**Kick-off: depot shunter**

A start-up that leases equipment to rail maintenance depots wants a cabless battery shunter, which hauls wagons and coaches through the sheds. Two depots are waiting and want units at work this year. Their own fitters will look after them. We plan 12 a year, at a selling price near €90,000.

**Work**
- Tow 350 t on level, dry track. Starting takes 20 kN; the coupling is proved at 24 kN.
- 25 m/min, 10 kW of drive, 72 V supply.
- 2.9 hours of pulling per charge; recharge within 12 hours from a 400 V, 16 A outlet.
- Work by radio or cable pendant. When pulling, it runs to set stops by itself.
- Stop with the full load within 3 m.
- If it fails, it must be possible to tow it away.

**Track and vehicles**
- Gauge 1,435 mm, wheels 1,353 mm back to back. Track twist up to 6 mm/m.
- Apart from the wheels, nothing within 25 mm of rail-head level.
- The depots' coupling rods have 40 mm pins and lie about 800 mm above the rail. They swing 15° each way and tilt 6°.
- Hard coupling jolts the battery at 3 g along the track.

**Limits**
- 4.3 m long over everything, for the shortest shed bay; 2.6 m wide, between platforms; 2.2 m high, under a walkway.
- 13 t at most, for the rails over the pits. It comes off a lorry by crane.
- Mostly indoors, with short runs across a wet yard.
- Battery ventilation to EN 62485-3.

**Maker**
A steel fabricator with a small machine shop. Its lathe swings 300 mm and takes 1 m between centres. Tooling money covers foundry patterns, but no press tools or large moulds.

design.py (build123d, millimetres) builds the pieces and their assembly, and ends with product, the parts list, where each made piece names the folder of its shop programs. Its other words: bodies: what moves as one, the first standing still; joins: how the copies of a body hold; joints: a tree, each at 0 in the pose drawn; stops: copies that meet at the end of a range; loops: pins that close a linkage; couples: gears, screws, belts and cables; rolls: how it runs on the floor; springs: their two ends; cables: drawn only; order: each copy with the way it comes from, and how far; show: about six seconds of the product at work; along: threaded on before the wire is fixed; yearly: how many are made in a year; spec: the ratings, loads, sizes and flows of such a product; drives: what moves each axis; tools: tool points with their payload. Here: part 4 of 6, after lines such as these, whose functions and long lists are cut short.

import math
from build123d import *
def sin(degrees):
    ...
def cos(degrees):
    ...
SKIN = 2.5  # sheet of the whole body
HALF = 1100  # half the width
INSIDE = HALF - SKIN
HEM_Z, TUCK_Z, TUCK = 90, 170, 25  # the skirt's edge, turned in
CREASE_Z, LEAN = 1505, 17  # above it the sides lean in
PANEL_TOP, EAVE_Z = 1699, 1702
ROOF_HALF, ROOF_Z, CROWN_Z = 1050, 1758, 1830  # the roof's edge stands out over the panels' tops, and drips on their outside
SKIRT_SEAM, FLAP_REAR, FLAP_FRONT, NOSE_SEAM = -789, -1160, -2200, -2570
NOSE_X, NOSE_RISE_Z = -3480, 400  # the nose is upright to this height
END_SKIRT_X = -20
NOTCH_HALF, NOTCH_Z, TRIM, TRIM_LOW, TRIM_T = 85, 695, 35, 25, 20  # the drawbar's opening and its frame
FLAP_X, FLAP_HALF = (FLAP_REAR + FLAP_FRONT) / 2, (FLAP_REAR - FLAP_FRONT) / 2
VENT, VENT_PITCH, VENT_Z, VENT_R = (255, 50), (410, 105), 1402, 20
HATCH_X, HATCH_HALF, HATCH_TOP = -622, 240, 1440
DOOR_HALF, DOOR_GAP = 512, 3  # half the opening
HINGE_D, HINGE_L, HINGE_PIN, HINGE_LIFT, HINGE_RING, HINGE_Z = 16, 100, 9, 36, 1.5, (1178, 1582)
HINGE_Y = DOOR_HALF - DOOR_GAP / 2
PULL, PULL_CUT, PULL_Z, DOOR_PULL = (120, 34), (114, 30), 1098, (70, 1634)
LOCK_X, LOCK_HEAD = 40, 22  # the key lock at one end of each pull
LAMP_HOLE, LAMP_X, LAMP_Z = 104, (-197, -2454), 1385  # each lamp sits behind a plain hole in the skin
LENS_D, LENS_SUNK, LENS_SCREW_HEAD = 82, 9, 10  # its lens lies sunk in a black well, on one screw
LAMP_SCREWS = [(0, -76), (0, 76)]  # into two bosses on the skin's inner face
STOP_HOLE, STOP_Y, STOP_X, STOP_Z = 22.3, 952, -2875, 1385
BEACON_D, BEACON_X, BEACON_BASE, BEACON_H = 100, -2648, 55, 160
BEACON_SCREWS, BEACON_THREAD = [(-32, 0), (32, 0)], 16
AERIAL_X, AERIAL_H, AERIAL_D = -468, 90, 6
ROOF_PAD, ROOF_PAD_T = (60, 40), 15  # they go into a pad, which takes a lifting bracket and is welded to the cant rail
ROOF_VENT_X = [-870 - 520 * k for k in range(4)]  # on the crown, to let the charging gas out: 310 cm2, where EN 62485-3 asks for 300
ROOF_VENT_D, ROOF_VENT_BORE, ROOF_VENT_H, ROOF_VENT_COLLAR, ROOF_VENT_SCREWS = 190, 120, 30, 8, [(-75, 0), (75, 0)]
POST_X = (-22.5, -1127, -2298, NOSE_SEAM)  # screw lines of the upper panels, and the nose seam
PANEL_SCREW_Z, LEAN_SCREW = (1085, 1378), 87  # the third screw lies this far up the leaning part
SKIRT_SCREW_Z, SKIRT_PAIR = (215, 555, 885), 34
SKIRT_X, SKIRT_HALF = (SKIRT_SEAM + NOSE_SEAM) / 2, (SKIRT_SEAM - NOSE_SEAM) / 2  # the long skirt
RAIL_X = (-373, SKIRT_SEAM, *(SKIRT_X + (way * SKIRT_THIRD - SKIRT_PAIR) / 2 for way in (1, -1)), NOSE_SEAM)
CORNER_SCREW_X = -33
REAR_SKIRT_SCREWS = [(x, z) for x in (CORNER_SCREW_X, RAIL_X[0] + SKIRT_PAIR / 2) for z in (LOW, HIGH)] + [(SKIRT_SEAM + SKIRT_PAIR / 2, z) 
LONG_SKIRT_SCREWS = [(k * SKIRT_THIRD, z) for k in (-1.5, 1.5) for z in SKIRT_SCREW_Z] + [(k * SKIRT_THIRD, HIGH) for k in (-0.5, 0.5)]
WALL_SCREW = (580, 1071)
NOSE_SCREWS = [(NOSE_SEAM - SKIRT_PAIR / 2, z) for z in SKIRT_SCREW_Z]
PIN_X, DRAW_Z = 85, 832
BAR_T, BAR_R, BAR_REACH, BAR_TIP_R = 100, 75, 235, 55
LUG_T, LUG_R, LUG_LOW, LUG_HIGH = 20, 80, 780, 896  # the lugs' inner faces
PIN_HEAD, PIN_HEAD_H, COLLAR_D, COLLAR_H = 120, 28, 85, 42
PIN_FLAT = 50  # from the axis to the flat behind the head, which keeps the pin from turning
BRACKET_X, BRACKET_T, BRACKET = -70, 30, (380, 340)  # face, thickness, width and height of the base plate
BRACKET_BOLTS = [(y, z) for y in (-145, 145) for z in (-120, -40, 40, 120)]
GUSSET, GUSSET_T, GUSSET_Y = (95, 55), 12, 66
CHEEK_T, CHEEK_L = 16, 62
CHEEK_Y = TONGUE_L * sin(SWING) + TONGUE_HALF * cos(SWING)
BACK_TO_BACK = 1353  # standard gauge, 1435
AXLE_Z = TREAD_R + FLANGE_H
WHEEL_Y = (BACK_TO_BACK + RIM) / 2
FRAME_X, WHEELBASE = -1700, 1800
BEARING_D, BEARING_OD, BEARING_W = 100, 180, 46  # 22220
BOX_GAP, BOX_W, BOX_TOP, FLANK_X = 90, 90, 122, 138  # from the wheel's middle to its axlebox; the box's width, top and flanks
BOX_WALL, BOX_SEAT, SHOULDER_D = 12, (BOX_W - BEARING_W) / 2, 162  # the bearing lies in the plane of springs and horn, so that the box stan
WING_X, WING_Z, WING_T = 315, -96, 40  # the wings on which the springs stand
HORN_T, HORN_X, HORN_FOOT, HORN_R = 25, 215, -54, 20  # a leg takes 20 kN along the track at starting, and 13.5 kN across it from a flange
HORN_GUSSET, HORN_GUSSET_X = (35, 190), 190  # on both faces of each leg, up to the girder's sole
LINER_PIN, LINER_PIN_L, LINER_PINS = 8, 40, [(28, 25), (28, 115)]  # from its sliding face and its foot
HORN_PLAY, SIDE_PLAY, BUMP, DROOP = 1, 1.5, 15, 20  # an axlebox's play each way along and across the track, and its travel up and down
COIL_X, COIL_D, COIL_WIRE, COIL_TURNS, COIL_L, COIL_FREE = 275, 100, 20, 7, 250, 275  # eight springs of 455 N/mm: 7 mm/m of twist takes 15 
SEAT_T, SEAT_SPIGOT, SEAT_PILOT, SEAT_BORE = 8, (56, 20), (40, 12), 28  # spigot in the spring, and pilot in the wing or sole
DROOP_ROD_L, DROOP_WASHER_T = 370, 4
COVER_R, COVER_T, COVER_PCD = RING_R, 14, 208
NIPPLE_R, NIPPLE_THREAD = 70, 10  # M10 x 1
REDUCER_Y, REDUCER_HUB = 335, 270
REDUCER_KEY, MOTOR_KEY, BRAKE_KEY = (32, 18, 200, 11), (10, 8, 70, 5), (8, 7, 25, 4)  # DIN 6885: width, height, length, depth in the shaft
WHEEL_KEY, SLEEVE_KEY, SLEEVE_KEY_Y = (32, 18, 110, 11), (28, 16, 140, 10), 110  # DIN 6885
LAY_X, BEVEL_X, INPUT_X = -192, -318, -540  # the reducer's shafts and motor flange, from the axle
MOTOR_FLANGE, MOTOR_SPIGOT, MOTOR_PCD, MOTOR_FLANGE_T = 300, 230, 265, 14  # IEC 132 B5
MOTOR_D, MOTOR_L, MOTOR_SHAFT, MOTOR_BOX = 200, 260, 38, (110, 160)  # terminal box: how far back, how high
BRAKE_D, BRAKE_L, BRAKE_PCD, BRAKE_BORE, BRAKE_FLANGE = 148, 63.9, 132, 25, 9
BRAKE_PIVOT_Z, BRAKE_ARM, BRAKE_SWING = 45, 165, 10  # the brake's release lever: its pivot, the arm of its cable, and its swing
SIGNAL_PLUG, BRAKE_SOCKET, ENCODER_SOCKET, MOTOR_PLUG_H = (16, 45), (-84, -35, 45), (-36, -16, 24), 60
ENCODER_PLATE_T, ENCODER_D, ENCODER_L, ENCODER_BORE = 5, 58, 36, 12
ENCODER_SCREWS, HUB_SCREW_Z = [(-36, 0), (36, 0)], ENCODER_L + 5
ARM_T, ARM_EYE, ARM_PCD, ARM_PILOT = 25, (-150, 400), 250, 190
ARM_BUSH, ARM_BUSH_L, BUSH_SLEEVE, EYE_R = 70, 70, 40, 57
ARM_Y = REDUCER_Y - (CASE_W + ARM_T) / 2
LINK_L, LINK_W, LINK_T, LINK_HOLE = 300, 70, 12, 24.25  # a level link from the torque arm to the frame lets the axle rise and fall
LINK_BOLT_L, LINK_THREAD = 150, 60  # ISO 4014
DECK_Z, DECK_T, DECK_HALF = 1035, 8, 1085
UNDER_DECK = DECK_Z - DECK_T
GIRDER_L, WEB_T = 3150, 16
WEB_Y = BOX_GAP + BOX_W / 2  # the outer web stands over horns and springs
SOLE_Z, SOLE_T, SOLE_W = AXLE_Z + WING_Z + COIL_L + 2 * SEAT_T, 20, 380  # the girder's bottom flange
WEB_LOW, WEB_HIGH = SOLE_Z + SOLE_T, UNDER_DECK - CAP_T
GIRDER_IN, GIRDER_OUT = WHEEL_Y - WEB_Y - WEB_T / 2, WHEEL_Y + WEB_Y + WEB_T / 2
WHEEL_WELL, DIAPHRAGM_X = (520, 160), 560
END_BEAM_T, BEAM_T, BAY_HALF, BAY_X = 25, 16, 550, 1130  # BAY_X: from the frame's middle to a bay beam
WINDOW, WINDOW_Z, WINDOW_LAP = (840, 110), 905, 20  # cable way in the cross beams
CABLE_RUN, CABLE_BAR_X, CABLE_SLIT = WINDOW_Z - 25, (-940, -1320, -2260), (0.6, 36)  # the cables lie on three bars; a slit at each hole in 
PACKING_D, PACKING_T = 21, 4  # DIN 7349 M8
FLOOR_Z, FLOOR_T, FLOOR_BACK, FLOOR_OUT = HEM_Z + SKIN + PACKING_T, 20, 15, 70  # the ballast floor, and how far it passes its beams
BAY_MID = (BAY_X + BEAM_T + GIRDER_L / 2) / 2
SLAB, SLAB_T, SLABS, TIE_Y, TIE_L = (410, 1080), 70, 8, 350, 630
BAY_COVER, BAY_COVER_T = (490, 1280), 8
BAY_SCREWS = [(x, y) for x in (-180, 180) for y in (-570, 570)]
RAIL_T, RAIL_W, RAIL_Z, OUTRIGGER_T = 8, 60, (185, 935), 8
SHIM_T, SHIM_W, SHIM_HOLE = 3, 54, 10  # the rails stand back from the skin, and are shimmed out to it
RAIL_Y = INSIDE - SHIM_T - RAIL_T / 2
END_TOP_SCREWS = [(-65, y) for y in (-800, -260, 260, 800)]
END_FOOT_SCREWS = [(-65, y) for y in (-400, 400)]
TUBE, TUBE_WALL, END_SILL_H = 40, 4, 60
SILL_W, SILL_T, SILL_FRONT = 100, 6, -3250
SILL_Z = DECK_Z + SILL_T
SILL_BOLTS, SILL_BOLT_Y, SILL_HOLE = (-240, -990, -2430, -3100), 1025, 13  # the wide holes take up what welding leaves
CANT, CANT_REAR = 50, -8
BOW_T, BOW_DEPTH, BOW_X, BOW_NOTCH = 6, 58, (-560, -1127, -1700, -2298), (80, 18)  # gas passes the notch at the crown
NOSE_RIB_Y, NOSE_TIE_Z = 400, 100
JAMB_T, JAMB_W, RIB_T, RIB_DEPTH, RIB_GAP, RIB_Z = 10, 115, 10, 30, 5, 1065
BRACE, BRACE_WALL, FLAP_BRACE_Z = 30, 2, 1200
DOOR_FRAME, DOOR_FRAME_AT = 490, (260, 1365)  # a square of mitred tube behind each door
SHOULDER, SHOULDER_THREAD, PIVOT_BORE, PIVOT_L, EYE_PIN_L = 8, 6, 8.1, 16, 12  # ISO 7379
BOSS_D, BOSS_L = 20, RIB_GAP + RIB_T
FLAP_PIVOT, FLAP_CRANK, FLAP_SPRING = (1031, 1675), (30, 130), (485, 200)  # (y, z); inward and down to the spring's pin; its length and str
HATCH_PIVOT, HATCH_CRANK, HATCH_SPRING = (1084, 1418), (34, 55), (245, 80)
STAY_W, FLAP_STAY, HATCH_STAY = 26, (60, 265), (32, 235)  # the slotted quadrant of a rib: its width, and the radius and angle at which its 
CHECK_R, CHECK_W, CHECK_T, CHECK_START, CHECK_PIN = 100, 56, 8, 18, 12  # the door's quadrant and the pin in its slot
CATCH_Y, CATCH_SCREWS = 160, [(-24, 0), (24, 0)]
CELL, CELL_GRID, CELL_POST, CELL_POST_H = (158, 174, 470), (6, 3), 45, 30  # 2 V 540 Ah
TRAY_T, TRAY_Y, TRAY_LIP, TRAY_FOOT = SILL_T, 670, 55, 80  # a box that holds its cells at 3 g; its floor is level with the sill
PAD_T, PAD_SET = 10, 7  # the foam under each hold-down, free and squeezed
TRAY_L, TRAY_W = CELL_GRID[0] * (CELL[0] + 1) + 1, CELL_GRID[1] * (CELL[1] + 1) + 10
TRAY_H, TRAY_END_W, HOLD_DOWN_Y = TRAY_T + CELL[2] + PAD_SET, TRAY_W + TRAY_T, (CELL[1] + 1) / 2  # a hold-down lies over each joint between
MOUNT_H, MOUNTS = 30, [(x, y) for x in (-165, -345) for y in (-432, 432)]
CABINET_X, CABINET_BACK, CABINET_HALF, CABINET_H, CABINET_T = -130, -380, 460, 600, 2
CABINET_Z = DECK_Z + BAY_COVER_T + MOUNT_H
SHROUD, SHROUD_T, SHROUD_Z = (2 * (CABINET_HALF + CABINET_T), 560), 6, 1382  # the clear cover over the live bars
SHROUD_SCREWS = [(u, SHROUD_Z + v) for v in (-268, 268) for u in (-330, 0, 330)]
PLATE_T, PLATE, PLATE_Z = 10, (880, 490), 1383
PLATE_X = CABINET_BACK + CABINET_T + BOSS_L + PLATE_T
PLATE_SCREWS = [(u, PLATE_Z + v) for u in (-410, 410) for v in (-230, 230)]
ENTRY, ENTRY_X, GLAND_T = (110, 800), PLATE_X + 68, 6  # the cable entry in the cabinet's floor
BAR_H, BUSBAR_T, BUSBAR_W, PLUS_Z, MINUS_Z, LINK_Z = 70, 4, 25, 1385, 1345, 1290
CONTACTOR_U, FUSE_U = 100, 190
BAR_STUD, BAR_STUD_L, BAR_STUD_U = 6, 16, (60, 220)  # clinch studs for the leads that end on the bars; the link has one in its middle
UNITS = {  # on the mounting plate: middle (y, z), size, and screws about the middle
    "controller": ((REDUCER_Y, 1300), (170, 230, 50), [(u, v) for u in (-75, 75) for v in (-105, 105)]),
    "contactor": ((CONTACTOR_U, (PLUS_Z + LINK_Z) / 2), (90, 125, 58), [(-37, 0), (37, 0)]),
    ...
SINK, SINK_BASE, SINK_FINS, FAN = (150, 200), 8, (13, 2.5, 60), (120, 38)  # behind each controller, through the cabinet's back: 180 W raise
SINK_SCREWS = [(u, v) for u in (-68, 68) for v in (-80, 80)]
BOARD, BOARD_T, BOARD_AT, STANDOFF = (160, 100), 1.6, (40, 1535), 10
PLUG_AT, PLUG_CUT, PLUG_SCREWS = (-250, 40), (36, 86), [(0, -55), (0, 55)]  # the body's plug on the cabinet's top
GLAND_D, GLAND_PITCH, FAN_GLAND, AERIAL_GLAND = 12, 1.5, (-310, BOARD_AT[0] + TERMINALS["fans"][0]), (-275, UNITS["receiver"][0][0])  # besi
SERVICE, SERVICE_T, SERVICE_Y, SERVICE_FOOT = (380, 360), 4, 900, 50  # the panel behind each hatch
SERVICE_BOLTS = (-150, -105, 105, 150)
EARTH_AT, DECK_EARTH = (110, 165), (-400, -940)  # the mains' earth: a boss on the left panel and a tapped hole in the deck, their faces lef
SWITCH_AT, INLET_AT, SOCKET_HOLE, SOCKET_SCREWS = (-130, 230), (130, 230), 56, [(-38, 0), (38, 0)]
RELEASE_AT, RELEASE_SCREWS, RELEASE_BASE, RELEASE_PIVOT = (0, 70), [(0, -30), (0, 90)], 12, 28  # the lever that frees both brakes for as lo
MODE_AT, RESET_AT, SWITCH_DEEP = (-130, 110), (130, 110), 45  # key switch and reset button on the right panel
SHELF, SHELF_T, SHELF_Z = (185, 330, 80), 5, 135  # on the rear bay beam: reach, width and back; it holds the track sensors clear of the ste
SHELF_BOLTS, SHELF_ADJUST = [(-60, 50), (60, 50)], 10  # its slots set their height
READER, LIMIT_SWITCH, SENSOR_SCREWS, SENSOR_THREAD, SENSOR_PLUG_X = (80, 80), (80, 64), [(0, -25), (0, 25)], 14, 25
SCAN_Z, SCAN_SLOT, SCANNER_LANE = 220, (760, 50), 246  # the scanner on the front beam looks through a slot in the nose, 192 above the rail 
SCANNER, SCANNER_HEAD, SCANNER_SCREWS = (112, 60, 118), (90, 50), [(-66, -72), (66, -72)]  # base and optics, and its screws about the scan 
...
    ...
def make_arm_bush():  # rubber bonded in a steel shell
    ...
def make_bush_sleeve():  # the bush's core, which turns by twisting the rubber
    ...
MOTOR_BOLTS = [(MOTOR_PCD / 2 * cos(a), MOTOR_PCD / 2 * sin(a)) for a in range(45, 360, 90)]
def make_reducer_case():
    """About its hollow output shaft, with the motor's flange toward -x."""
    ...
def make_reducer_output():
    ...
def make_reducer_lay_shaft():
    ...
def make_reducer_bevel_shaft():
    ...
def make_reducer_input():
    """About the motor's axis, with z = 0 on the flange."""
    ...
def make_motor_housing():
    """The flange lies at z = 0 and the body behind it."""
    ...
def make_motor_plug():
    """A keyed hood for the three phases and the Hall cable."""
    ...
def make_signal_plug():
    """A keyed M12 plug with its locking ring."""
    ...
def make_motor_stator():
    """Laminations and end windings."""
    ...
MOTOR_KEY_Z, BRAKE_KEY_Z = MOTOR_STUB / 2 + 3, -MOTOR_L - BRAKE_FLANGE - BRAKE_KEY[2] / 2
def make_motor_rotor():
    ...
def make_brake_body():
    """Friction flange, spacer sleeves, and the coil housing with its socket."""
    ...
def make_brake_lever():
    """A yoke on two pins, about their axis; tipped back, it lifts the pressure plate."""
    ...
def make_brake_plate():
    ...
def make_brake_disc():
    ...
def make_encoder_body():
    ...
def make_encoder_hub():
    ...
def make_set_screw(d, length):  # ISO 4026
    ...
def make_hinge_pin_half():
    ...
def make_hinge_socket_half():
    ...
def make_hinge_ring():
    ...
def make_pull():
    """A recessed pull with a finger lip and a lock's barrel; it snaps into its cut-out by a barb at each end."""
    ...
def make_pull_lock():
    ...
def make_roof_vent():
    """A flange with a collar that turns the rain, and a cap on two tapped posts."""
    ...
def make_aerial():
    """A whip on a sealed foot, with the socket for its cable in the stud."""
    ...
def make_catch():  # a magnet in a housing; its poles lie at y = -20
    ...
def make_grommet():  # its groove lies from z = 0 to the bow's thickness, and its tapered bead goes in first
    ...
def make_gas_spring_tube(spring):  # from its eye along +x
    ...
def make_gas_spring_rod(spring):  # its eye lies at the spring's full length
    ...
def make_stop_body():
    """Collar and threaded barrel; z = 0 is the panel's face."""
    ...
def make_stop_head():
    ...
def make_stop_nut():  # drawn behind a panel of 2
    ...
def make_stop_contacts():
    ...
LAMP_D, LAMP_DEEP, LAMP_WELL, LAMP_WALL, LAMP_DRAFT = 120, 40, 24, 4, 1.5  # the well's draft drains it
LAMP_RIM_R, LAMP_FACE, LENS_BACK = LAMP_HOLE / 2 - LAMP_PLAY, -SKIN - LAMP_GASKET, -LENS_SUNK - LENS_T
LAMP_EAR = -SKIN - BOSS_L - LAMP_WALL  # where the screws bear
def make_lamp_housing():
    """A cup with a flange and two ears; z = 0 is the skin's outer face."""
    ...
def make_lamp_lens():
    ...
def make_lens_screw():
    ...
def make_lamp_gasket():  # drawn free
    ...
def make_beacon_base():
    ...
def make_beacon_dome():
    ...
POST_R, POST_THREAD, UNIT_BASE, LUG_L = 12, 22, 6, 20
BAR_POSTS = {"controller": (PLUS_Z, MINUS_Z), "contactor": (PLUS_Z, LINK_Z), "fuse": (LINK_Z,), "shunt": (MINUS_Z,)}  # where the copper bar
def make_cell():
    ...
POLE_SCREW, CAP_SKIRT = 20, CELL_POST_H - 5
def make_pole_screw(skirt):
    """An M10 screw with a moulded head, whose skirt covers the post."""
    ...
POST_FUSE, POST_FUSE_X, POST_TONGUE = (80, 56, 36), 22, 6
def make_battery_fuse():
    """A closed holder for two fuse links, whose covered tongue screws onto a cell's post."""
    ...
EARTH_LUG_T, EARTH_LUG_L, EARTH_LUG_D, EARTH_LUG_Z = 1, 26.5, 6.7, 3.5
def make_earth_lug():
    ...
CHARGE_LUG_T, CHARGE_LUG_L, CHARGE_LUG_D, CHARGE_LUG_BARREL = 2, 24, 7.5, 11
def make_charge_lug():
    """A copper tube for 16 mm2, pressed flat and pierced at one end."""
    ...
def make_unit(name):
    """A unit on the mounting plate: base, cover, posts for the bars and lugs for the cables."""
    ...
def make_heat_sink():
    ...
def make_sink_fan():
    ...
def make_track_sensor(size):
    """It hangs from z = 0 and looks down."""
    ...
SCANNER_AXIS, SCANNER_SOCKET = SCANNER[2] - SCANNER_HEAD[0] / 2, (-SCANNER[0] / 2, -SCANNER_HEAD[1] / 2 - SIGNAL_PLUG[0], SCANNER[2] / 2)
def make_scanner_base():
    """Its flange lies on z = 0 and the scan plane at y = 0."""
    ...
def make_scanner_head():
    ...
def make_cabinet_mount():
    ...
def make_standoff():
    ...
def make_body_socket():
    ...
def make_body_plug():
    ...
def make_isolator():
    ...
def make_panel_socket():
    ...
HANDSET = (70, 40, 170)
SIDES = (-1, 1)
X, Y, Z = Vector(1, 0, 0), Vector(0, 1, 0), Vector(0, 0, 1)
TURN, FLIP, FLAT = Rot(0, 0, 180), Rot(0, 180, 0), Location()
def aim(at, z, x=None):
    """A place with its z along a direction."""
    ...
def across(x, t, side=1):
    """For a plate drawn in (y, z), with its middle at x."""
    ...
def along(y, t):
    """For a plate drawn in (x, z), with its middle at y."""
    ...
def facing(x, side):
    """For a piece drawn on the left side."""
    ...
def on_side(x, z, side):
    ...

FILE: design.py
def on_lean(x, side):
    return aim((x, side * (HALF - LEAN_SCREW * sin(LEAN)), CREASE_Z + LEAN_SCREW * cos(LEAN)), (0, side * cos(LEAN), sin(LEAN)), X)


def on_plate(u, v, h=0):
    return aim((PLATE_X + h, u, v), X, Y)


def each(frames, places, z=0, turn=FLAT):
    """A pattern of (x, y) places in each of some frames."""
    return [frame * Pos(x, y, z) * turn for frame in frames for x, y in places]


def shifted(frames, *moves):
    return [frame * move for frame in frames for move in moves]


ENDS = [Pos(FRAME_X, 0, 0), Pos(FRAME_X, 0, 0) * TURN]
GIRDERS = [Pos(FRAME_X, side * WHEEL_Y, 0) for side in SIDES]
AXLES = shifted(ENDS, Pos(WHEELBASE / 2, 0, AXLE_Z))
SHAFTS = shifted(AXLES, Rot(90, 0, 0), TURN * Rot(90, 0, 0))  # the first of each axle carries the reducer
BOXES = shifted(SHAFTS, Pos(0, 0, WHEEL_Y + BOX_GAP))
COVERS = shifted(BOXES, Pos(0, 0, BOX_W))
HORN_LEGS = shifted(BOXES, Pos(0, 0, BOX_W / 2), Pos(0, 0, BOX_W / 2) * FLIP)  # x from the axle toward each leg
HORN_GUSSETS = shifted(HORN_LEGS, *[Pos(HORN_GUSSET_X, HORN_TOP, 0) * Rot(0, turn, 0) * Pos(HORN_T / 2, 0, -BEAM_T / 2) for turn in (-90, 90)])
LINERS = shifted(HORN_LEGS, Pos(LINER_X, HORN_FOOT, 0))
WINGS = shifted(BOXES, *[Pos(x, WING_Z, BOX_W / 2) * Rot(-90, 0, 0) for x in (-COIL_X, COIL_X)])  # z up from under each spring
SPRING_CAPS = shifted(WINGS, Pos(0, 0, COIL_L + 2 * SEAT_T) * FLIP)
DROOP_WASHERS = shifted(WINGS, Pos(0, 0, -WING_T - DROOP) * FLIP)
REDUCERS = shifted(SHAFTS[::2], Pos(0, 0, REDUCER_Y))
MOTORS = shifted(REDUCERS, Pos(INPUT_X, 0, 0) * Rot(0, 90, 0))
BRAKES = shifted(MOTORS, Pos(0, 0, -MOTOR_L) * FLIP)
ENCODERS = shifted(BRAKES, Pos(0, 0, BRAKE_L + ENCODER_PLATE_T))
MOTOR_PLUGS = shifted(MOTORS, aim((0, MOTOR_BOX[1], -MOTOR_BOX[0]), Y, X))
BRAKE_PLUGS, ENCODER_PLUGS = shifted(BRAKES, aim(BRAKE_SOCKET, -X)), shifted(ENCODERS, aim(ENCODER_SOCKET, -X))
BRAKE_LEVERS = shifted(BRAKES, Pos(0, 0, BRAKE_PIVOT_Z))
EYES = shifted(SHAFTS[::2], *[Pos(ARM_EYE[0] + x, ARM_EYE[1], ARM_Y) for x in (0, LINK_L)])  # of each link: in the torque arm, and in the frame's lug
LINK_GRIP = ARM_BUSH_L / 2 + LINK_T
SHELF_PLACE = Pos(FRAME_X + BAY_X, 0, SHELF_Z)
SHELF_SEATS = each([SHELF_PLACE * aim(X * -SHELF_T, -X, -Y)], SHELF_BOLTS)
SENSORS = each([SHELF_PLACE], SENSOR_SPOTS)  # the tag reader, and two limit switches
SENSOR_PLUGS = shifted(SENSORS, Pos(SENSOR_PLUG_X, 0, 0))
FRONT_FACE = ENDS[1] * aim(X * (GIRDER_L / 2 + END_BEAM_T), X, Y)
SCANNER_PLACE, SCANNER_GLAND = each([FRONT_FACE], [(0, SCAN_Z), BEAM_GLAND])
SCANNER_PLUG = SCANNER_PLACE * aim(SCANNER_SOCKET, -X)
BAYS = shifted(ENDS, Pos(BAY_MID, 0, 0))
BALLAST_Z = FLOOR_Z + FLOOR_T
TIES = [(0, -TIE_Y), (0, TIE_Y)]
END_BEAM_X = (GIRDER_L + END_BEAM_T) / 2


def key_place(key, d, z):
    return Plane((0, d / 2 - key[3], z), x_dir=Z, z_dir=Y).location


PIN = Pos(PIN_X, 0, 0)
BRACKET_FACE = aim((BRACKET_X, 0, DRAW_Z), X, Y)
GUSSETS = [aim((BRACKET_X, side * GUSSET_Y, z), Y * -way, X) * Pos(0, 0, -GUSSET_T / 2) for z, way in ((LUG_LOW - LUG_T, -1), (LUG_HIGH + LUG_T, 1)) for side in SIDES]
COLLAR_Z = LUG_HIGH + LUG_T - PIN_L

FLAPS = [(x, half, side) for x, half in ((FLAP_X, FLAP_HALF), (HATCH_X, HATCH_HALF)) for side in SIDES]  # two battery flaps, two hatches
PIVOTS = [FLAP_PIVOT] * 2 + [HATCH_PIVOT] * 2
PINS = [FLAP_PINS] * 2 + [HATCH_PINS] * 2
SPRINGS = [FLAP_SPRING] * 2 + [HATCH_SPRING] * 2
JAMBS = [across(x + way * (half + JAMB_T / 2), JAMB_T, side) for x, half, side in FLAPS for way in (1, -1)]
RIBS = [across(x + way * (half - RIB_GAP - RIB_T / 2), RIB_T, side) for x, half, side in FLAPS for way in (1, -1)]
STAYS = [on_stay(FLAP_PIVOT, FLAP_STAY)] * 2 + [on_stay(HATCH_PIVOT, HATCH_STAY)] * 2
PIVOT_SCREWS, STAY_SCREWS = [[aim((x + way * half, side * y, z), X * -way) for (x, half, side), (y, z) in zip(FLAPS, spots) for way in (1, -1)] for spots in (PIVOTS, STAYS)]
SPRING_PINS = [[Vector(x + half - BOSS_L, side * y, z) for y, z in pins] for (x, half, side), pins in zip(FLAPS, PINS)]
SPRING_TUBES = [aim(upper - X * EYE_PIN_L / 2, X, -Z) for upper, _ in SPRING_PINS]
SPRING_RODS = [aim(lower - X * EYE_PIN_L / 2, X, -Z) * Pos(-length, 0, 0) for (_, lower), (length, _) in zip(SPRING_PINS, SPRINGS)]
HINGES = [aim((0, side * HINGE_Y, z), X, Y) for side in SIDES for z in HINGE_Z]
DOOR_BRACES = [Pos(-SKIN - BRACE / 2, side * DOOR_FRAME_AT[0], DOOR_FRAME_AT[1]) * Rot(turn, 0, 0) * aim((Y + Z) * (BRACE - DOOR_FRAME) / 2, Y, Z) for side in SIDES for turn in range(0, 360, 90)]
BOWS = [across(x, BOW_T) for x in (*BOW_X, NOSE_SEAM + BOW_T / 2)]
WALL_SCREWS = [aim((0, side * WALL_SCREW[0], WALL_SCREW[1]), X) for side in SIDES]
CHECKS = [aim((HINGE_D / 2, side * HINGE_Y, CHECK_Z + CHECK_T / 2), Z * side, -X) * Pos(0, 0, -CHECK_T / 2) for side in SIDES]
CATCHES = [aim((POST_X[0], side * CATCH_Y, HEADER_Z - TUBE / 2), -Z, -Y) for side in SIDES]
PULLS = [aim((x, side * HALF, PULL_Z), Y * side, X * -side) for x, _, side in FLAPS] + [aim((0, side * DOOR_PULL[0], DOOR_PULL[1]), X, Y) for side in SIDES]
LOCKS = shifted(PULLS, Pos(LOCK_X, 0, 0))
STOPS = [aim((0, side * STOP_Y, STOP_Z), X, Y) for side in SIDES] + [on_side(STOP_X, STOP_Z, side) for side in SIDES]
LAMPS = [on_side(x, LAMP_Z, side) for x in LAMP_X for side in SIDES]
LAMP_BOSSES = each(LAMPS, LAMP_SCREWS, -SKIN, FLIP)
BEACON = Pos(BEACON_X, 0, CROWN_Z)
AERIAL = Pos(AERIAL_X, 0, CROWN_Z)
ROOF_VENTS = [Pos(x, 0, CROWN_Z) for x in ROOF_VENT_X]
PANEL_SCREWS = [at for side in SIDES for x in POST_X[:3] for at in (*(on_side(x, z, side) for z in PANEL_SCREW_Z), on_lean(x, side))]
SKIRT_SCREWS = [on_side(x, z, side) for side in SIDES for x, z in REAR_SKIRT_SCREWS + NOSE_SCREWS + [(SKIRT_X + u, v) for u, v in LONG_SKIRT_SCREWS]]
SHIM_X = (CORNER_SCREW_X - SKIRT_PAIR / 2, *RAIL_X)
SILL_SEATS = [Pos(x, side * SILL_BOLT_Y, SILL_Z) for side in SIDES for x in SILL_BOLTS]

TRAYS = [Pos(FLAP_X, side * TRAY_Y, DECK_Z) for side in SIDES]
TRAY_FLOORS = [TRAYS[0], TRAYS[1] * TURN]
TRAY_ENDS = shifted(TRAY_FLOORS, *[Pos(0, TRAY_T / 2, 0) * turn * Pos(TRAY_L / 2, 0, 0) for turn in (FLAT, TURN)])
TRAY_RIBS = shifted(TRAY_FLOORS, *[Pos(0, (RIB_T - TRAY_W) / 2, 0) * turn * Pos(TRAY_L / 2, 0, 0) * along(0, RIB_T) for turn in (FLAT, TURN)])
TRAY_BARS = shifted(TRAY_FLOORS, Pos(0, 0, TRAY_T))
HOLD_DOWNS = each(TRAY_FLOORS, [(0, TRAY_T / 2 + way * HOLD_DOWN_Y) for way in SIDES], TRAY_H)
CELL_PLACES = [((i - (CELL_GRID[0] - 1) / 2) * (CELL[0] + 1), (j - (CELL_GRID[1] - 1) / 2) * (CELL[1] + 1)) for j in range(CELL_GRID[1]) for i in range(CELL_GRID[0])]
CELLS = [tray * Pos(x, y, TRAY_T) * Rot(0, 0, 180 * (k + i // CELL_GRID[0])) for k, tray in enumerate(TRAYS) for i, (x, y) in enumerate(CELL_PLACES)]  # every other row is turned, so that plus meets minus
POSTS = each(CELLS, [(-CELL_POST, 0), (CELL_POST, 0)], CELL[2] + CELL_POST_H)
PLUS_POST = POSTS.pop(2 * CELL_GRID[0] - 1)
CABINET = Pos(0, 0, CABINET_Z)
CABINET_FRONT = aim((CABINET_X, 0, 0), X, Y)
PLUG = Pos(*PLUG_AT, CABINET_Z + CABINET_H)
GLANDS = each([CABINET], (FAN_GLAND, AERIAL_GLAND), CABINET_H)
HEAT_SINKS = [on_plate(u, v, -PLATE_T) * FLIP for u, v in SINKS]
FANS = shifted(HEAT_SINKS, Pos(0, 0, SINK_BASE + SINK_FINS[2]))
BAR_SCREWS = [on_plate(side * UNITS[name][0][0], z, BAR_H + BUSBAR_T) for name, side in (("controller", -1), *((name, 1) for name in BAR_POSTS)) for z in BAR_POSTS[name]]
LINK_U = (CONTACTOR_U + FUSE_U) / 2
BAR_LUGS = [  # for precharge, converter, control fuse and charger; those that point down clear the bar below
    on_plate(u, v, BAR_H + BUSBAR_T) * Rot(0, 0, turn) for u, v, turn in ((BAR_STUD_U[0], PLUS_Z, 180), (-BAR_STUD_U[1], MINUS_Z, 180), (LINK_U, LINK_Z, -90), (CHARGE_LEAD, MINUS_Z, -90))
]
STUD_WASHERS = [*shifted(BAR_LUGS[:-1], Pos(0, 0, EARTH_LUG_T)), BAR_LUGS[-1] * Pos(0, 0, CHARGE_LUG_T)]
SERVICE_PANELS = [facing(HATCH_X, side) * Pos(0, -SERVICE_Y, DECK_Z) for side in SIDES]
PANEL_FACES = shifted(SERVICE_PANELS, Plane.XZ.location)
PANEL_UNITS = each(PANEL_FACES, (SWITCH_AT, INLET_AT))  # isolator, inlet, pendant socket, gauge
BACK_BOXES = shifted(PANEL_UNITS[:2], Pos(0, 0, -SERVICE_T) * FLIP)
PANEL_SWITCHES = each(PANEL_FACES[1:], (MODE_AT, RESET_AT))
RELEASE = PANEL_FACES[0] * Pos(*RELEASE_AT, 0)
HANDSETS = each(SERVICE_PANELS[1:], [(way * (HANDSET[0] / 2 + 5), (HOLDER_T - HOLDER[1]) / 2) for way in (-1, 1)], SERVICE_T)
CHARGER_PLACE = Pos(*CHARGER_AT, DECK_Z)
EARTH_BOSS = SERVICE_PANELS[0] * aim((EARTH_AT[0], SERVICE_T, EARTH_AT[1]), Y, X)
EARTHS = [EARTH_BOSS * Pos(0, 0, BOSS_L), Pos(*DECK_EARTH, DECK_Z) * Rot(0, 0, 90)]


def copies(piece, places):
    return [place * piece for place in places]


if __name__ == "__main__":
    button_screw, long_screw, panel_screw = [make_button_screw(length) for length in (12, 16, 20)]
    pivot_screw, small_screw, cover_screw, deck_bolt = make_shoulder_screw(PIVOT_L), make_cap_screw(5, 16), make_cap_screw(6, 16), make_hex_bolt(8, 20)
    signal_plug, packing_washer, gland_nut, cable_gland, tray_bolt = make_signal_plug(), make_packing_washer(), make_gland_nut(), make_cable_gland(), make_hex_bolt(8, 16)
    assembly = Compound(children=[
        # the frame
        *copies(make_girder_sole(), shifted([GIRDERS[0], GIRDERS[1] * TURN], Pos(0, 0, SOLE_Z))),  # Girder sole
        *copies(make_girder_web(), shifted(GIRDERS, *[Pos(0, 0, (WEB_LOW + WEB_HIGH) / 2) * along(way * WEB_Y, WEB_T) for way in SIDES])),  # Girder web
        *copies(make_girder_cap(), shifted(GIRDERS, Pos(0, 0, WEB_HIGH))),  # Girder cap
        *copies(make_diaphragm(), shifted(GIRDERS, across(DIAPHRAGM_X, BEAM_T), across(-DIAPHRAGM_X, BEAM_T))),  # Diaphragm
        *copies(make_horn_plate(), shifted(BOXES, Pos(0, 0, (BOX_W - HORN_T) / 2))),  # Horn plate
        *copies(make_horn_gusset(), HORN_GUSSETS),  # Horn gusset
        *copies(make_horn_liner(), LINERS),  # Horn liner
        *copies(make_liner_pin(), each(LINERS, LINER_PINS, LINER_PIN_L / 2)),  # Liner pin
        *copies(make_spring_cap(), SPRING_CAPS),  # Spring cap
        *copies(make_end_beam(), shifted(ENDS, across(END_BEAM_X, END_BEAM_T))),  # End beam
        *copies(make_bay_beam(), shifted(ENDS, across(BAY_X + BEAM_T / 2, BEAM_T))),  # Bay beam
        across(FRAME_X, BEAM_T) * make_middle_beam(),  # Middle beam-1
        *copies(make_cable_bar(), [aim((x, -GIRDER_IN, CABLE_RUN - (POWER_D + BRACE) / 2), Y, Z) for x in CABLE_BAR_X]),  # Cable bar
        *copies(make_torque_lug(), shifted(EYES[1::2], Pos(0, 0, -ARM_T / 2))),  # Torque lug
        *copies(make_ballast_floor(), shifted(ENDS, Pos(0, 0, FLOOR_Z))),  # Ballast floor
        *copies(make_outrigger(), [across(x, OUTRIGGER_T, side) for side in SIDES for x in (FRAME_X + END_BEAM_X, *RAIL_X)]),  # Outrigger
        *copies(make_corner_rail(), [along(side * RAIL_Y, RAIL_T) for side in SIDES]),  # Corner rail
        *copies(make_skirt_rail(), [Pos(x, 0, 0) * along(side * RAIL_Y, RAIL_T) for side in SIDES for x in RAIL_X]),  # Skirt rail
        Pos(0, 0, UNDER_DECK) * make_deck(),  # Deck-1
        *copies(make_beam_grommet(), [Pos(0, 0, WINDOW_Z) * across(x - GLAND_T / 2, GLAND_T) for x in (FRAME_X + BAY_X, FRAME_X - BEAM_T / 2, FRAME_X - BAY_X + GLAND_T)]),  # Beam grommet
        *copies(make_ballast_slab(), shifted(BAYS, *[Pos(0, 0, BALLAST_Z + k * SLAB_T) for k in range(SLABS)])),  # Ballast slab
        *copies(make_rod(TIE_L), each(BAYS, TIES, FLOOR_Z + TIE_L)),  # Tie rod
        *copies(make_tie_washer(), each(BAYS, TIES, BALLAST_Z + SLABS * SLAB_T)),  # Tie washer
        *copies(make_lock_nut(20), each(BAYS, TIES, BALLAST_Z + SLABS * SLAB_T + 3)),  # Tie nut
        *copies(make_bay_cover(), shifted(BAYS, Pos(0, 0, DECK_Z))),  # Bay cover
        *copies(long_screw, each(BAYS, BAY_SCREWS, DECK_Z + BAY_COVER_T)),  # Bay screw
        # the wheelsets
        *copies(make_wheel_shaft(), SHAFTS),  # Wheel shaft
        *copies(make_axle_sleeve(), shifted(SHAFTS[::2], Pos(0, 0, -SLEEVE_HALF) * Rot(0, 0, 90))),  # Axle sleeve
        *copies(make_key(SLEEVE_KEY), shifted(SHAFTS, key_place(*KEYSEATS["sleeve"]))),  # Sleeve key
        *copies(make_wheel(), shifted(SHAFTS, Pos(0, 0, BACK_TO_BACK / 2) * Rot(0, 0, 90))),  # Wheel
        *copies(make_key(WHEEL_KEY), shifted(SHAFTS, key_place(*KEYSEATS["wheel"]))),  # Wheel key
        *copies(make_axlebox(), BOXES),  # Axlebox
        *copies(make_axlebox_seal(), BOXES),  # Axlebox seal
        *copies(make_bearing_outer_ring(), shifted(BOXES, Pos(0, 0, BOX_SEAT))),  # Bearing outer ring
        *copies(make_bearing_inner_ring(), shifted(BOXES, Pos(0, 0, BOX_SEAT))),  # Bearing inner ring
        *copies(make_circlip(BEARING_D), shifted(SHAFTS, Pos(0, 0, CLIP_Y))),  # Bearing circlip
        *copies(make_end_cover(), COVERS),  # End cover
        *copies(make_hex_bolt(12, 30), each(COVERS, COVER_BOLTS, COVER_T)),  # Cover bolt
        *copies(make_grease_nipple(), each(COVERS, [(0, -NIPPLE_R)], COVER_T)),  # Grease nipple
        *copies(make_spring_seat(), WINGS),  # Spring seat
        *copies(make_axle_spring(), shifted(WINGS, Pos(0, 0, SEAT_T))),  # Axle spring
        *copies(make_rod(DROOP_ROD_L), shifted(SPRING_CAPS, FLIP * Pos(0, 0, SEAT_T))),  # Droop rod
        *copies(make_jam_nut(), shifted(SPRING_CAPS, Pos(0, 0, SEAT_T + SEAT_SPIGOT[1]))),  # Jam nut
        *copies(make_droop_washer(), DROOP_WASHERS),  # Droop washer
        *copies(make_lock_nut(20), shifted(DROOP_WASHERS, Pos(0, 0, DROOP_WASHER_T))),  # Droop nut
        # the drives
        *copies(make_key(REDUCER_KEY), shifted(SHAFTS[::2], key_place(*KEYSEATS["reducer"]))),  # Reducer key
        *copies(make_reducer_case(), REDUCERS),  # Reducer case

        *copies(make_reducer_output(), REDUCERS),  # Reducer output
        *copies(make_reducer_lay_shaft(), shifted(REDUCERS, Pos(LAY_X, 0, 0))),  # Reducer lay shaft
        *copies(make_reducer_bevel_shaft(), shifted(REDUCERS, Pos(BEVEL_X, 0, 0))),  # Reducer bevel shaft
        *copies(make_reducer_input(), MOTORS),  # Reducer input
        *copies(make_torque_arm(), shifted(SHAFTS[::2], Pos(0, 0, ARM_Y - ARM_T / 2))),  # Torque arm
        *copies(make_hex_bolt(16, 50), each(SHAFTS[::2], ARM_BOLTS, ARM_Y - ARM_T / 2, FLIP)),  # Arm bolt
        *copies(make_arm_bush(), shifted(EYES, Pos(0, 0, -ARM_BUSH_L / 2))),  # Arm bush
        *copies(make_bush_sleeve(), shifted(EYES, Pos(0, 0, -ARM_BUSH_L / 2))),  # Bush sleeve
        *copies(make_torque_link(), shifted(EYES[::2], Pos(LINK_L / 2, 0, -LINK_GRIP), Pos(LINK_L / 2, 0, ARM_BUSH_L / 2))),  # Torque link
        *copies(make_hex_bolt(24, LINK_BOLT_L), shifted(EYES, Pos(0, 0, -LINK_GRIP) * FLIP)),  # Arm pin
        *copies(make_lock_nut(24), shifted(EYES, Pos(0, 0, LINK_GRIP))),  # Arm nut
        *copies(make_motor_housing(), MOTORS),  # Motor housing
        *copies(make_motor_stator(), MOTORS),  # Motor stator
        *copies(make_motor_rotor(), MOTORS),  # Motor rotor
        *copies(make_motor_plug(), MOTOR_PLUGS),  # Motor plug
        *copies(make_key(MOTOR_KEY), shifted(MOTORS, key_place(MOTOR_KEY, MOTOR_SHAFT, MOTOR_KEY_Z))),  # Motor key
        *copies(make_hex_bolt(12, 30), each(MOTORS, MOTOR_BOLTS, -MOTOR_FLANGE_T, FLIP)),  # Motor bolt
        *copies(make_key(BRAKE_KEY), shifted(MOTORS, key_place(BRAKE_KEY, BRAKE_BORE, BRAKE_KEY_Z))),  # Brake key
        *copies(make_brake_body(), BRAKES),  # Brake body
        *copies(make_brake_plate(), BRAKES),  # Brake plate
        *copies(make_brake_disc(), BRAKES),  # Brake disc
        *copies(make_brake_lever(), BRAKE_LEVERS),  # Brake lever
        *copies(signal_plug, BRAKE_PLUGS),  # Brake plug
        *copies(make_encoder_plate(), shifted(BRAKES, Pos(0, 0, BRAKE_L))),  # Encoder plate
        *copies(make_cap_screw(6, 80), each(ENCODERS, BRAKE_SCREWS)),  # Brake screw
        *copies(make_encoder_body(), ENCODERS),  # Encoder body
        *copies(make_encoder_hub(), ENCODERS),  # Encoder hub
        *copies(signal_plug, ENCODER_PLUGS),  # Encoder plug
        *copies(make_set_screw(4, 6), shifted(ENCODERS, Pos(ENCODER_BORE / 2 + 6, 0, HUB_SCREW_Z) * Rot(0, 90, 0))),  # Hub screw
        *copies(make_cap_screw(4, 10), each(ENCODERS, ENCODER_SCREWS, 5)),  # Encoder screw
        # what watches the track
        SHELF_PLACE * make_sensor_shelf(),  # Sensor shelf-1
        *copies(packing_washer, SHELF_SEATS),  # Shelf washer
        *copies(deck_bolt, shifted(SHELF_SEATS, Pos(0, 0, PACKING_T))),  # Shelf bolt
        SENSORS[0] * make_track_sensor(READER),  # Tag reader-1
        SENSOR_PLUGS[0] * signal_plug,  # Reader plug-1
        *copies(make_track_sensor(LIMIT_SWITCH), SENSORS[1:]),  # Limit switch
        *copies(signal_plug, SENSOR_PLUGS[1:]),  # Limit plug
        *copies(small_screw, each(SENSORS[:1], SENSOR_SCREWS, SHELF_T)),  # Reader screw
        *copies(small_screw, each(SENSORS[1:], SENSOR_SCREWS, SHELF_T)),  # Limit screw
        SCANNER_PLACE * make_scanner_base(),  # Scanner base-1
        SCANNER_PLACE * make_scanner_head(),  # Scanner head-1
        SCANNER_PLUG * signal_plug,  # Scanner plug-1
        *copies(small_screw, each([SCANNER_PLACE], SCANNER_SCREWS, UNIT_BASE)),  # Scanner screw
        SCANNER_GLAND * cable_gland,  # Beam gland-1
        # the draw gear
        BRACKET_FACE * Pos(0, 0, -BRACKET_T) * make_bracket_plate(),  # Bracket plate-1
        *copies(make_bracket_lug(), [PIN * Pos(0, 0, z) for z in (LUG_LOW - LUG_T, LUG_HIGH)]),  # Bracket lug
        *copies(make_bracket_cheek(), [Pos(BRACKET_X + CHEEK_L / 2, 0, (LUG_LOW + LUG_HIGH) / 2) * along(side * (CHEEK_Y + CHEEK_T / 2), CHEEK_T) for side in SIDES]),  # Bracket cheek
        Pos(PIN_X - PIN_FLAT - 0.3 - CHEEK_L / 2, 0, LUG_HIGH + LUG_T) * make_bracket_cheek(),  # Pin keeper-1
        *copies(make_bracket_gusset(), GUSSETS),  # Bracket gusset
        *copies(make_hex_bolt(24, 90), each([BRACKET_FACE], BRACKET_BOLTS)),  # Bracket bolt
        *copies(make_lock_nut(24), each([BRACKET_FACE], BRACKET_BOLTS, -BRACKET_T - END_BEAM_T, FLIP)),  # Bracket nut
        PIN * Pos(0, 0, DRAW_Z - BAR_T / 2) * make_drawbar(),  # Drawbar-1
        PIN * Pos(0, 0, DRAW_Z - BAR_T / 2) * make_drawbar_bush(),  # Drawbar bush-1
        PIN * Pos(0, 0, DRAW_Z + BAR_T / 2) * make_drawbar_spacer(),  # Drawbar spacer-1
        PIN * Pos(0, 0, LUG_HIGH + LUG_T) * make_drawbar_pin(),  # Drawbar pin-1
        PIN * Pos(0, 0, COLLAR_Z) * make_pin_collar(),  # Pin collar-1
        aim((PIN_X, (COLLAR_D - 5) / 2, COLLAR_Z + COLLAR_H / 2), -Y) * make_cross_pin(),  # Cross pin-1
        # the skeleton
        *copies(make_sill(), [Pos((SILL_FRONT - SKIN) / 2, side * (INSIDE - SILL_W / 2), DECK_Z + SILL_T / 2) * Rot(90 - 90 * side, 0, 0) * Pos(0, 0, -SILL_T / 2) for side in SIDES]),  # Sill
        *copies(packing_washer, SILL_SEATS),  # Sill washer
        *copies(deck_bolt, shifted(SILL_SEATS, Pos(0, 0, PACKING_T))),  # Sill bolt
        *copies(make_post(), [aim((x, side * POST_Y, SILL_Z), Z, Y * side) for side in SIDES for x in POST_X]),  # Post
        *copies(make_lean_post(), [aim((x, side * POST_Y, POST_TOP), (0, -side * sin(LEAN), cos(LEAN)), (0, side * cos(LEAN), sin(LEAN))) for side in SIDES for x in POST_X]),  # Lean post
        *copies(make_cant_rail(), [aim((NOSE_SEAM + BOW_T, side * CANT_Y, EAVE_Z + CANT / 2), X, Y) for side in SIDES]),  # Cant rail
        *copies(make_flap_jamb(), JAMBS[:4]),  # Flap jamb
        *copies(make_hatch_jamb(), JAMBS[4:]),  # Hatch jamb
        *copies(make_weld_boss(), [aim(lower + X * BOSS_L, -X) for _, lower in SPRING_PINS] + [on_plate(u, v, -PLATE_T - BOSS_L) for u, v in PLATE_SCREWS] + each([CABINET_FRONT], SHROUD_SCREWS, -CABINET_T, FLIP) + [EARTH_BOSS, *LAMP_BOSSES]),  # Weld boss
        aim((POST_X[0], -END_SILL_HALF, SILL_Z + END_SILL_H / 2), Y, Z) * make_end_sill(),  # End sill-1
        aim((POST_X[0], -HEADER_HALF, HEADER_Z), Y, Z) * make_header(),  # Header-1
        *copies(make_door_post(), [Pos(POST_X[0], side * (DOOR_HALF + TUBE / 2), END_SILL_TOP) for side in SIDES]),  # Door post
        *copies(make_roof_bow(), BOWS[:-1]),  # Roof bow
        BOWS[-1] * make_front_bow(),  # Front bow-1
        *copies(make_grommet(), each(BOWS, HARNESS_HOLES)),  # Grommet
        *copies(make_rivet_nut(), shifted(PANEL_SCREWS + WALL_SCREWS, Pos(0, 0, -SKIN))),  # Rivet nut
        aim((NOSE_X + SKIN + TUBE / 2, -INSIDE, NOSE_TIE_Z + TUBE / 2), Y, Z) * make_nose_tie(),  # Nose tie-1
        *copies(make_nose_rib(), [along(side * NOSE_RIB_Y, BOW_T) for side in SIDES]),  # Nose rib
        # the skin
        FLAT * make_nose_side_left(),  # Nose side left-1
        FLAT * make_nose_side_right(),  # Nose side right-1
        FLAT * make_nose_skin(),  # Nose skin-1
        FLAT * make_nose_roof(),  # Nose roof-1
        FLAT * make_roof(),  # Roof-1
        *copies(make_roof_pad(), shifted(ROOF_PADS, Pos(0, 0, -SKIN - ROOF_PAD_T))),  # Roof pad
        *copies(button_screw, each(ROOF_PADS, ROOF_SCREWS)),  # Roof screw
        *copies(make_roof_vent(), ROOF_VENTS),  # Roof vent
        *copies(small_screw, each(ROOF_VENTS, ROOF_VENT_SCREWS, -SKIN, FLIP)),  # Vent screw
        GABLE.offset(-SKIN).location * make_gable(),  # Gable-1
        *copies(make_end_panel(), [across(-SKIN / 2, SKIN, side) for side in SIDES]),  # End panel
        *copies(panel_screw, WALL_SCREWS),  # Wall screw
        FLAT * make_rear_panel_left(),  # Rear panel left-1
        FLAT * make_rear_panel_right(),  # Rear panel right-1
        FLAT * make_front_panel_left(),  # Front panel left-1
        FLAT * make_front_panel_right(),  # Front panel right-1
        *copies(panel_screw, PANEL_SCREWS),  # Panel screw
        FLAT * make_rear_skirt_left(),  # Rear skirt left-1
        FLAT * make_rear_skirt_right(),  # Rear skirt right-1
        *copies(make_long_skirt(), [facing(SKIRT_X, side) * Pos(-SKIRT_HALF, 0, 0) for side in SIDES]),  # Long skirt
        *copies(make_skirt_shim(), [Pos(x, 0, 0) * along(side * (INSIDE - SHIM_T / 2), SHIM_T) for side in SIDES for x in SHIM_X]),  # Skirt shim
        *copies(long_screw, SKIRT_SCREWS),  # Skirt screw
        FLAT * make_end_skirt(),  # End skirt-1
        across(END_SKIRT_X + TRIM_T / 2, TRIM_T) * make_notch_frame(),  # Notch frame-1
        *copies(button_screw, each([FLAT], END_TOP_SCREWS, DECK_Z + SKIN)),  # End skirt screw
        *copies(packing_washer, each([FLAT], END_FOOT_SCREWS, HEM_Z + SKIN)),  # Foot washer
        *copies(long_screw, each([FLAT], END_FOOT_SCREWS, HEM_Z, FLIP)),  # Foot screw
        # doors and flaps
        *copies(make_door(), [across(-SKIN / 2, SKIN, side) for side in SIDES]),  # Door
        *copies(make_door_brace(), DOOR_BRACES),  # Door brace
        *copies(make_door_check(), CHECKS),  # Door check
        *copies(make_check_pin(), [Pos(CHECK_X, side * CHECK_Y, SILL_Z) for side in SIDES]),  # Check pin
        *copies(make_hinge_pin_half(), HINGES),  # Hinge pin half
        *copies(make_hinge_ring(), HINGES),  # Hinge ring
        *copies(make_hinge_socket_half(), HINGES),  # Hinge socket half
        *copies(make_catch(), CATCHES),  # Door catch
        *copies(make_cap_screw(4, 10), each(CATCHES, CATCH_SCREWS, 5)),  # Catch screw
        *copies(make_battery_flap(), [facing(FLAP_X, side) for side in SIDES]),  # Battery flap
        facing(HATCH_X, -1) * make_hatch(),  # Hatch-1
        facing(HATCH_X, 1) * make_pendant_hatch(),  # Pendant hatch-1
        *copies(make_flap_rib(), RIBS[:4]),  # Flap rib
        *copies(make_hatch_rib(), RIBS[4:]),  # Hatch rib
        *copies(make_flap_brace(), [aim((FLAP_FRONT + BOSS_L, side * (INSIDE - BRACE / 2), FLAP_BRACE_Z), X, Y) for side in SIDES]),  # Flap brace
        *copies(make_vent_grille(), shifted([aim((FLAP_X, side * INSIDE, VENT_Z), Y * -side, X) for side in SIDES], *GridLocations(*VENT_PITCH, 2, 2))),  # Vent grille
        *copies(pivot_screw, PIVOT_SCREWS),  # Pivot screw
        *copies(pivot_screw, STAY_SCREWS),  # Stay screw
        *copies(make_gas_spring_tube(FLAP_SPRING), SPRING_TUBES[:2]),  # Flap spring tube
        *copies(make_gas_spring_rod(FLAP_SPRING), SPRING_RODS[:2]),  # Flap spring rod
        *copies(make_gas_spring_tube(HATCH_SPRING), SPRING_TUBES[2:]),  # Hatch spring tube
        *copies(make_gas_spring_rod(HATCH_SPRING), SPRING_RODS[2:]),  # Hatch spring rod
        *copies(make_shoulder_screw(EYE_PIN_L), [aim(pin, -X) for pins in SPRING_PINS for pin in pins]),  # Spring screw
        *copies(make_pull(), PULLS),  # Pull
        *copies(make_pull_lock(), LOCKS),  # Pull lock
        # lamps and buttons
        *copies(make_stop_body(), STOPS),  # Stop button body
        *copies(make_stop_head(), STOPS),  # Stop button head
        *copies(make_stop_nut(), shifted(STOPS, Pos(0, 0, 2 - SKIN))),  # Stop button nut
        *copies(make_stop_contacts(), STOPS),  # Stop button contacts
        *copies(make_lamp_housing(), LAMPS),  # Lamp housing
        *copies(make_lamp_lens(), LAMPS),  # Lamp lens
        *copies(signal_plug, shifted(LAMPS, Pos(0, 0, -LAMP_DEEP) * FLIP)),  # Lamp plug
        *copies(make_lens_screw(), shifted(LAMPS, Pos(0, 0, -LENS_SUNK))),  # Lens screw
        *copies(make_lamp_gasket(), shifted(LAMPS, Pos(0, 0, LAMP_FACE))),  # Lamp gasket
        *copies(cover_screw, each(LAMPS, LAMP_SCREWS, LAMP_EAR, FLIP)),  # Lamp screw
        BEACON * make_beacon_base(),  # Beacon base-1
        BEACON * make_beacon_dome(),  # Beacon dome-1
        *copies(small_screw, each([BEACON], BEACON_SCREWS, -SKIN, FLIP)),  # Beacon screw
        AERIAL * make_aerial(),  # Aerial-1
        AERIAL * Pos(0, 0, -SKIN - GLAND_NUT) * gland_nut,  # Aerial nut-1
        # battery and switchgear
        *copies(make_battery_tray(), TRAY_FLOORS),  # Battery tray
        *copies(make_tray_end(), TRAY_ENDS),  # Tray end
        *copies(make_tray_rib(), TRAY_RIBS),  # Tray rib
        *copies(packing_washer, each(TRAY_FLOORS, TRAY_BOLTS, TRAY_T)),  # Tray washer
        *copies(tray_bolt, each(TRAY_FLOORS, TRAY_BOLTS, TRAY_T + PACKING_T)),  # Tray bolt
        *copies(make_tray_bar(), TRAY_BARS),  # Tray bar
        *copies(deck_bolt, each(TRAY_FLOORS, TRAY_BAR_BOLTS, 2 * TRAY_T)),  # Tray bar bolt
        *copies(tray_bolt, each(shifted(TRAY_BARS, Plane.XZ.location), RIB_BOLTS, TRAY_W / 2 + TRAY_T)),  # Tray rib bolt
        *copies(make_hold_down(), shifted(HOLD_DOWNS, aim((-HOLD_DOWN_L / 2, 0, TUBE / 2), X, Z))),  # Hold-down
        *copies(make_hold_down_pad(), shifted(HOLD_DOWNS, Pos(0, 0, -PAD_T))),  # Hold-down pad
        *copies(make_tube_plug(), shifted(HOLD_DOWNS, *[aim((end * HOLD_DOWN_L / 2, 0, TUBE / 2), X * end, Z) for end in (-1, 1)])),  # Tube plug
        *copies(make_hex_bolt(8, 60), each(TRAY_ENDS, HOLD_DOWN_BOLTS, TRAY_H + TUBE)),  # Hold-down bolt
        *copies(make_lock_nut(8), each(TRAY_ENDS, HOLD_DOWN_BOLTS, TRAY_H - TRAY_T, FLIP)),  # Hold-down nut
        *copies(make_cell(), CELLS),  # Cell
        PLUS_POST * make_battery_fuse(),  # Battery fuse-1
        PLUS_POST * Pos(0, 0, POST_TONGUE) * make_pole_screw(0),  # Post bolt-1
        *copies(make_pole_screw(CAP_SKIRT), POSTS),  # Post cap
        *copies(make_cabinet_mount(), each([CABINET], MOUNTS, -MOUNT_H)),  # Cabinet mount
        CABINET * make_cabinet(),  # Cabinet-1
        *copies(make_cabinet_side(), [Pos((CABINET_X + CABINET_BACK) / 2, 0, CABINET_Z + CABINET_H / 2) * along(side * (CABINET_HALF + CABINET_T / 2), CABINET_T) for side in SIDES]),  # Cabinet side
        *copies(button_screw, each([CABINET], MOUNTS, CABINET_T)),  # Cabinet screw
        Pos(ENTRY_X, 0, CABINET_Z + CABINET_T) * make_gland_plate(),  # Gland plate-1
        on_plate(0, 0, -PLATE_T) * make_mounting_plate(),  # Mounting plate-1
        *copies(make_cap_screw(6, 20), [on_plate(u, v) for u, v in PLATE_SCREWS]),  # Plate screw
        *copies(make_sink_gasket(), [on_plate(u, v, -PLATE_T - BOSS_L) for u, v in SINKS]),  # Sink gasket
        *copies(make_heat_sink(), HEAT_SINKS),  # Heat sink
        *copies(make_sink_fan(), FANS),  # Sink fan
        *copies(small_screw, each(HEAT_SINKS, SINK_SCREWS, SINK_BASE)),  # Sink screw
        *copies(cable_gland, GLANDS),  # Cable gland
        *copies(gland_nut, shifted(GLANDS, Pos(0, 0, -CABINET_T - GLAND_NUT))),  # Gland nut
        CABINET_FRONT * Pos(0, SHROUD_Z, 0) * make_cabinet_cover(),  # Cabinet cover-1
        *copies(make_cover_washer(), each([CABINET_FRONT], SHROUD_SCREWS, SHROUD_T)),  # Cover washer
        *copies(cover_screw, each([CABINET_FRONT], SHROUD_SCREWS, SHROUD_T + WASHER_T)),  # Cover screw

        *copies(make_unit("controller"), [on_plate(side * REDUCER_Y, UNITS["controller"][0][1]) for side in SIDES]),  # Motor controller
        on_plate(*UNITS["contactor"][0]) * make_unit("contactor"),  # Main contactor-1
        on_plate(*UNITS["fuse"][0]) * make_unit("fuse"),  # Main fuse-1
        on_plate(*UNITS["control fuse"][0]) * make_unit("control fuse"),  # Control fuse-1
        on_plate(*UNITS["precharge"][0]) * make_unit("precharge"),  # Precharge relay-1
        on_plate(*UNITS["shunt"][0]) * make_unit("shunt"),  # Current shunt-1
        on_plate(*UNITS["converter"][0]) * make_unit("converter"),  # Converter-1
        on_plate(*UNITS["logic"][0]) * make_unit("logic"),  # Logic controller-1
        on_plate(*UNITS["safety"][0]) * make_unit("safety"),  # Safety relay-1
        on_plate(*UNITS["receiver"][0]) * make_unit("receiver"),  # Radio receiver-1
        *copies(small_screw, [on_plate(u, v, UNIT_BASE) for u, v in UNIT_SCREWS]),  # Unit screw
        *copies(make_busbar(), [on_plate(0, PLUS_Z, BAR_H), on_plate(0, MINUS_Z, BAR_H) * TURN]),  # Busbar
        on_plate(LINK_U, LINK_Z, BAR_H) * make_fuse_link(),  # Fuse link-1
        *copies(make_spring_washer(8), BAR_SCREWS),  # Bar washer
        *copies(long_screw, shifted(BAR_SCREWS, Pos(0, 0, SPRING_WASHER[8][1]))),  # Bar screw
        *copies(make_bar_stud(), shifted(BAR_LUGS, Pos(0, 0, -BUSBAR_T))),  # Bar stud
        *copies(make_earth_lug(), BAR_LUGS[:-1]),  # Bar lug
        BAR_LUGS[-1] * make_charge_lug(),  # Charge lug-1
        *copies(make_spring_washer(BAR_STUD), STUD_WASHERS),  # Stud washer
        *copies(make_stud_nut(), shifted(STUD_WASHERS, Pos(0, 0, SPRING_WASHER[BAR_STUD][1]))),  # Stud nut
        *copies(make_standoff(), [on_plate(u, v) for u, v in STANDOFFS]),  # Standoff
        on_plate(*BOARD_AT, STANDOFF) * make_relay_board(),  # Relay board-1
        *copies(make_cap_screw(3, 6), [on_plate(u, v, STANDOFF + BOARD_T) for u, v in STANDOFFS]),  # Board screw
        PLUG * make_body_socket(),  # Body socket-1
        PLUG * make_body_plug(),  # Body plug-1
        *copies(small_screw, each([PLUG], PLUG_SCREWS, -CABINET_T, FLIP) + each(PANEL_UNITS, SOCKET_SCREWS, -SERVICE_T, FLIP)),  # Socket screw
        SERVICE_PANELS[0] * make_service_panel(),  # Service panel-1
        SERVICE_PANELS[1] * make_control_panel(),  # Control panel-1
        *copies(button_screw, each(SERVICE_PANELS, [(x, SERVICE_Y - SERVICE_BOLT_Y) for x in SERVICE_BOLTS], SERVICE_T)),  # Deck screw
        *copies(make_earth_lug(), EARTHS),  # Earth lug
        *copies(make_cap_screw(6, 10), shifted(EARTHS, Pos(0, 0, EARTH_LUG_T))),  # Earth screw
        PANEL_UNITS[0] * make_isolator(),  # Isolator-1
        PANEL_UNITS[1] * make_panel_socket(),  # Charging inlet-1
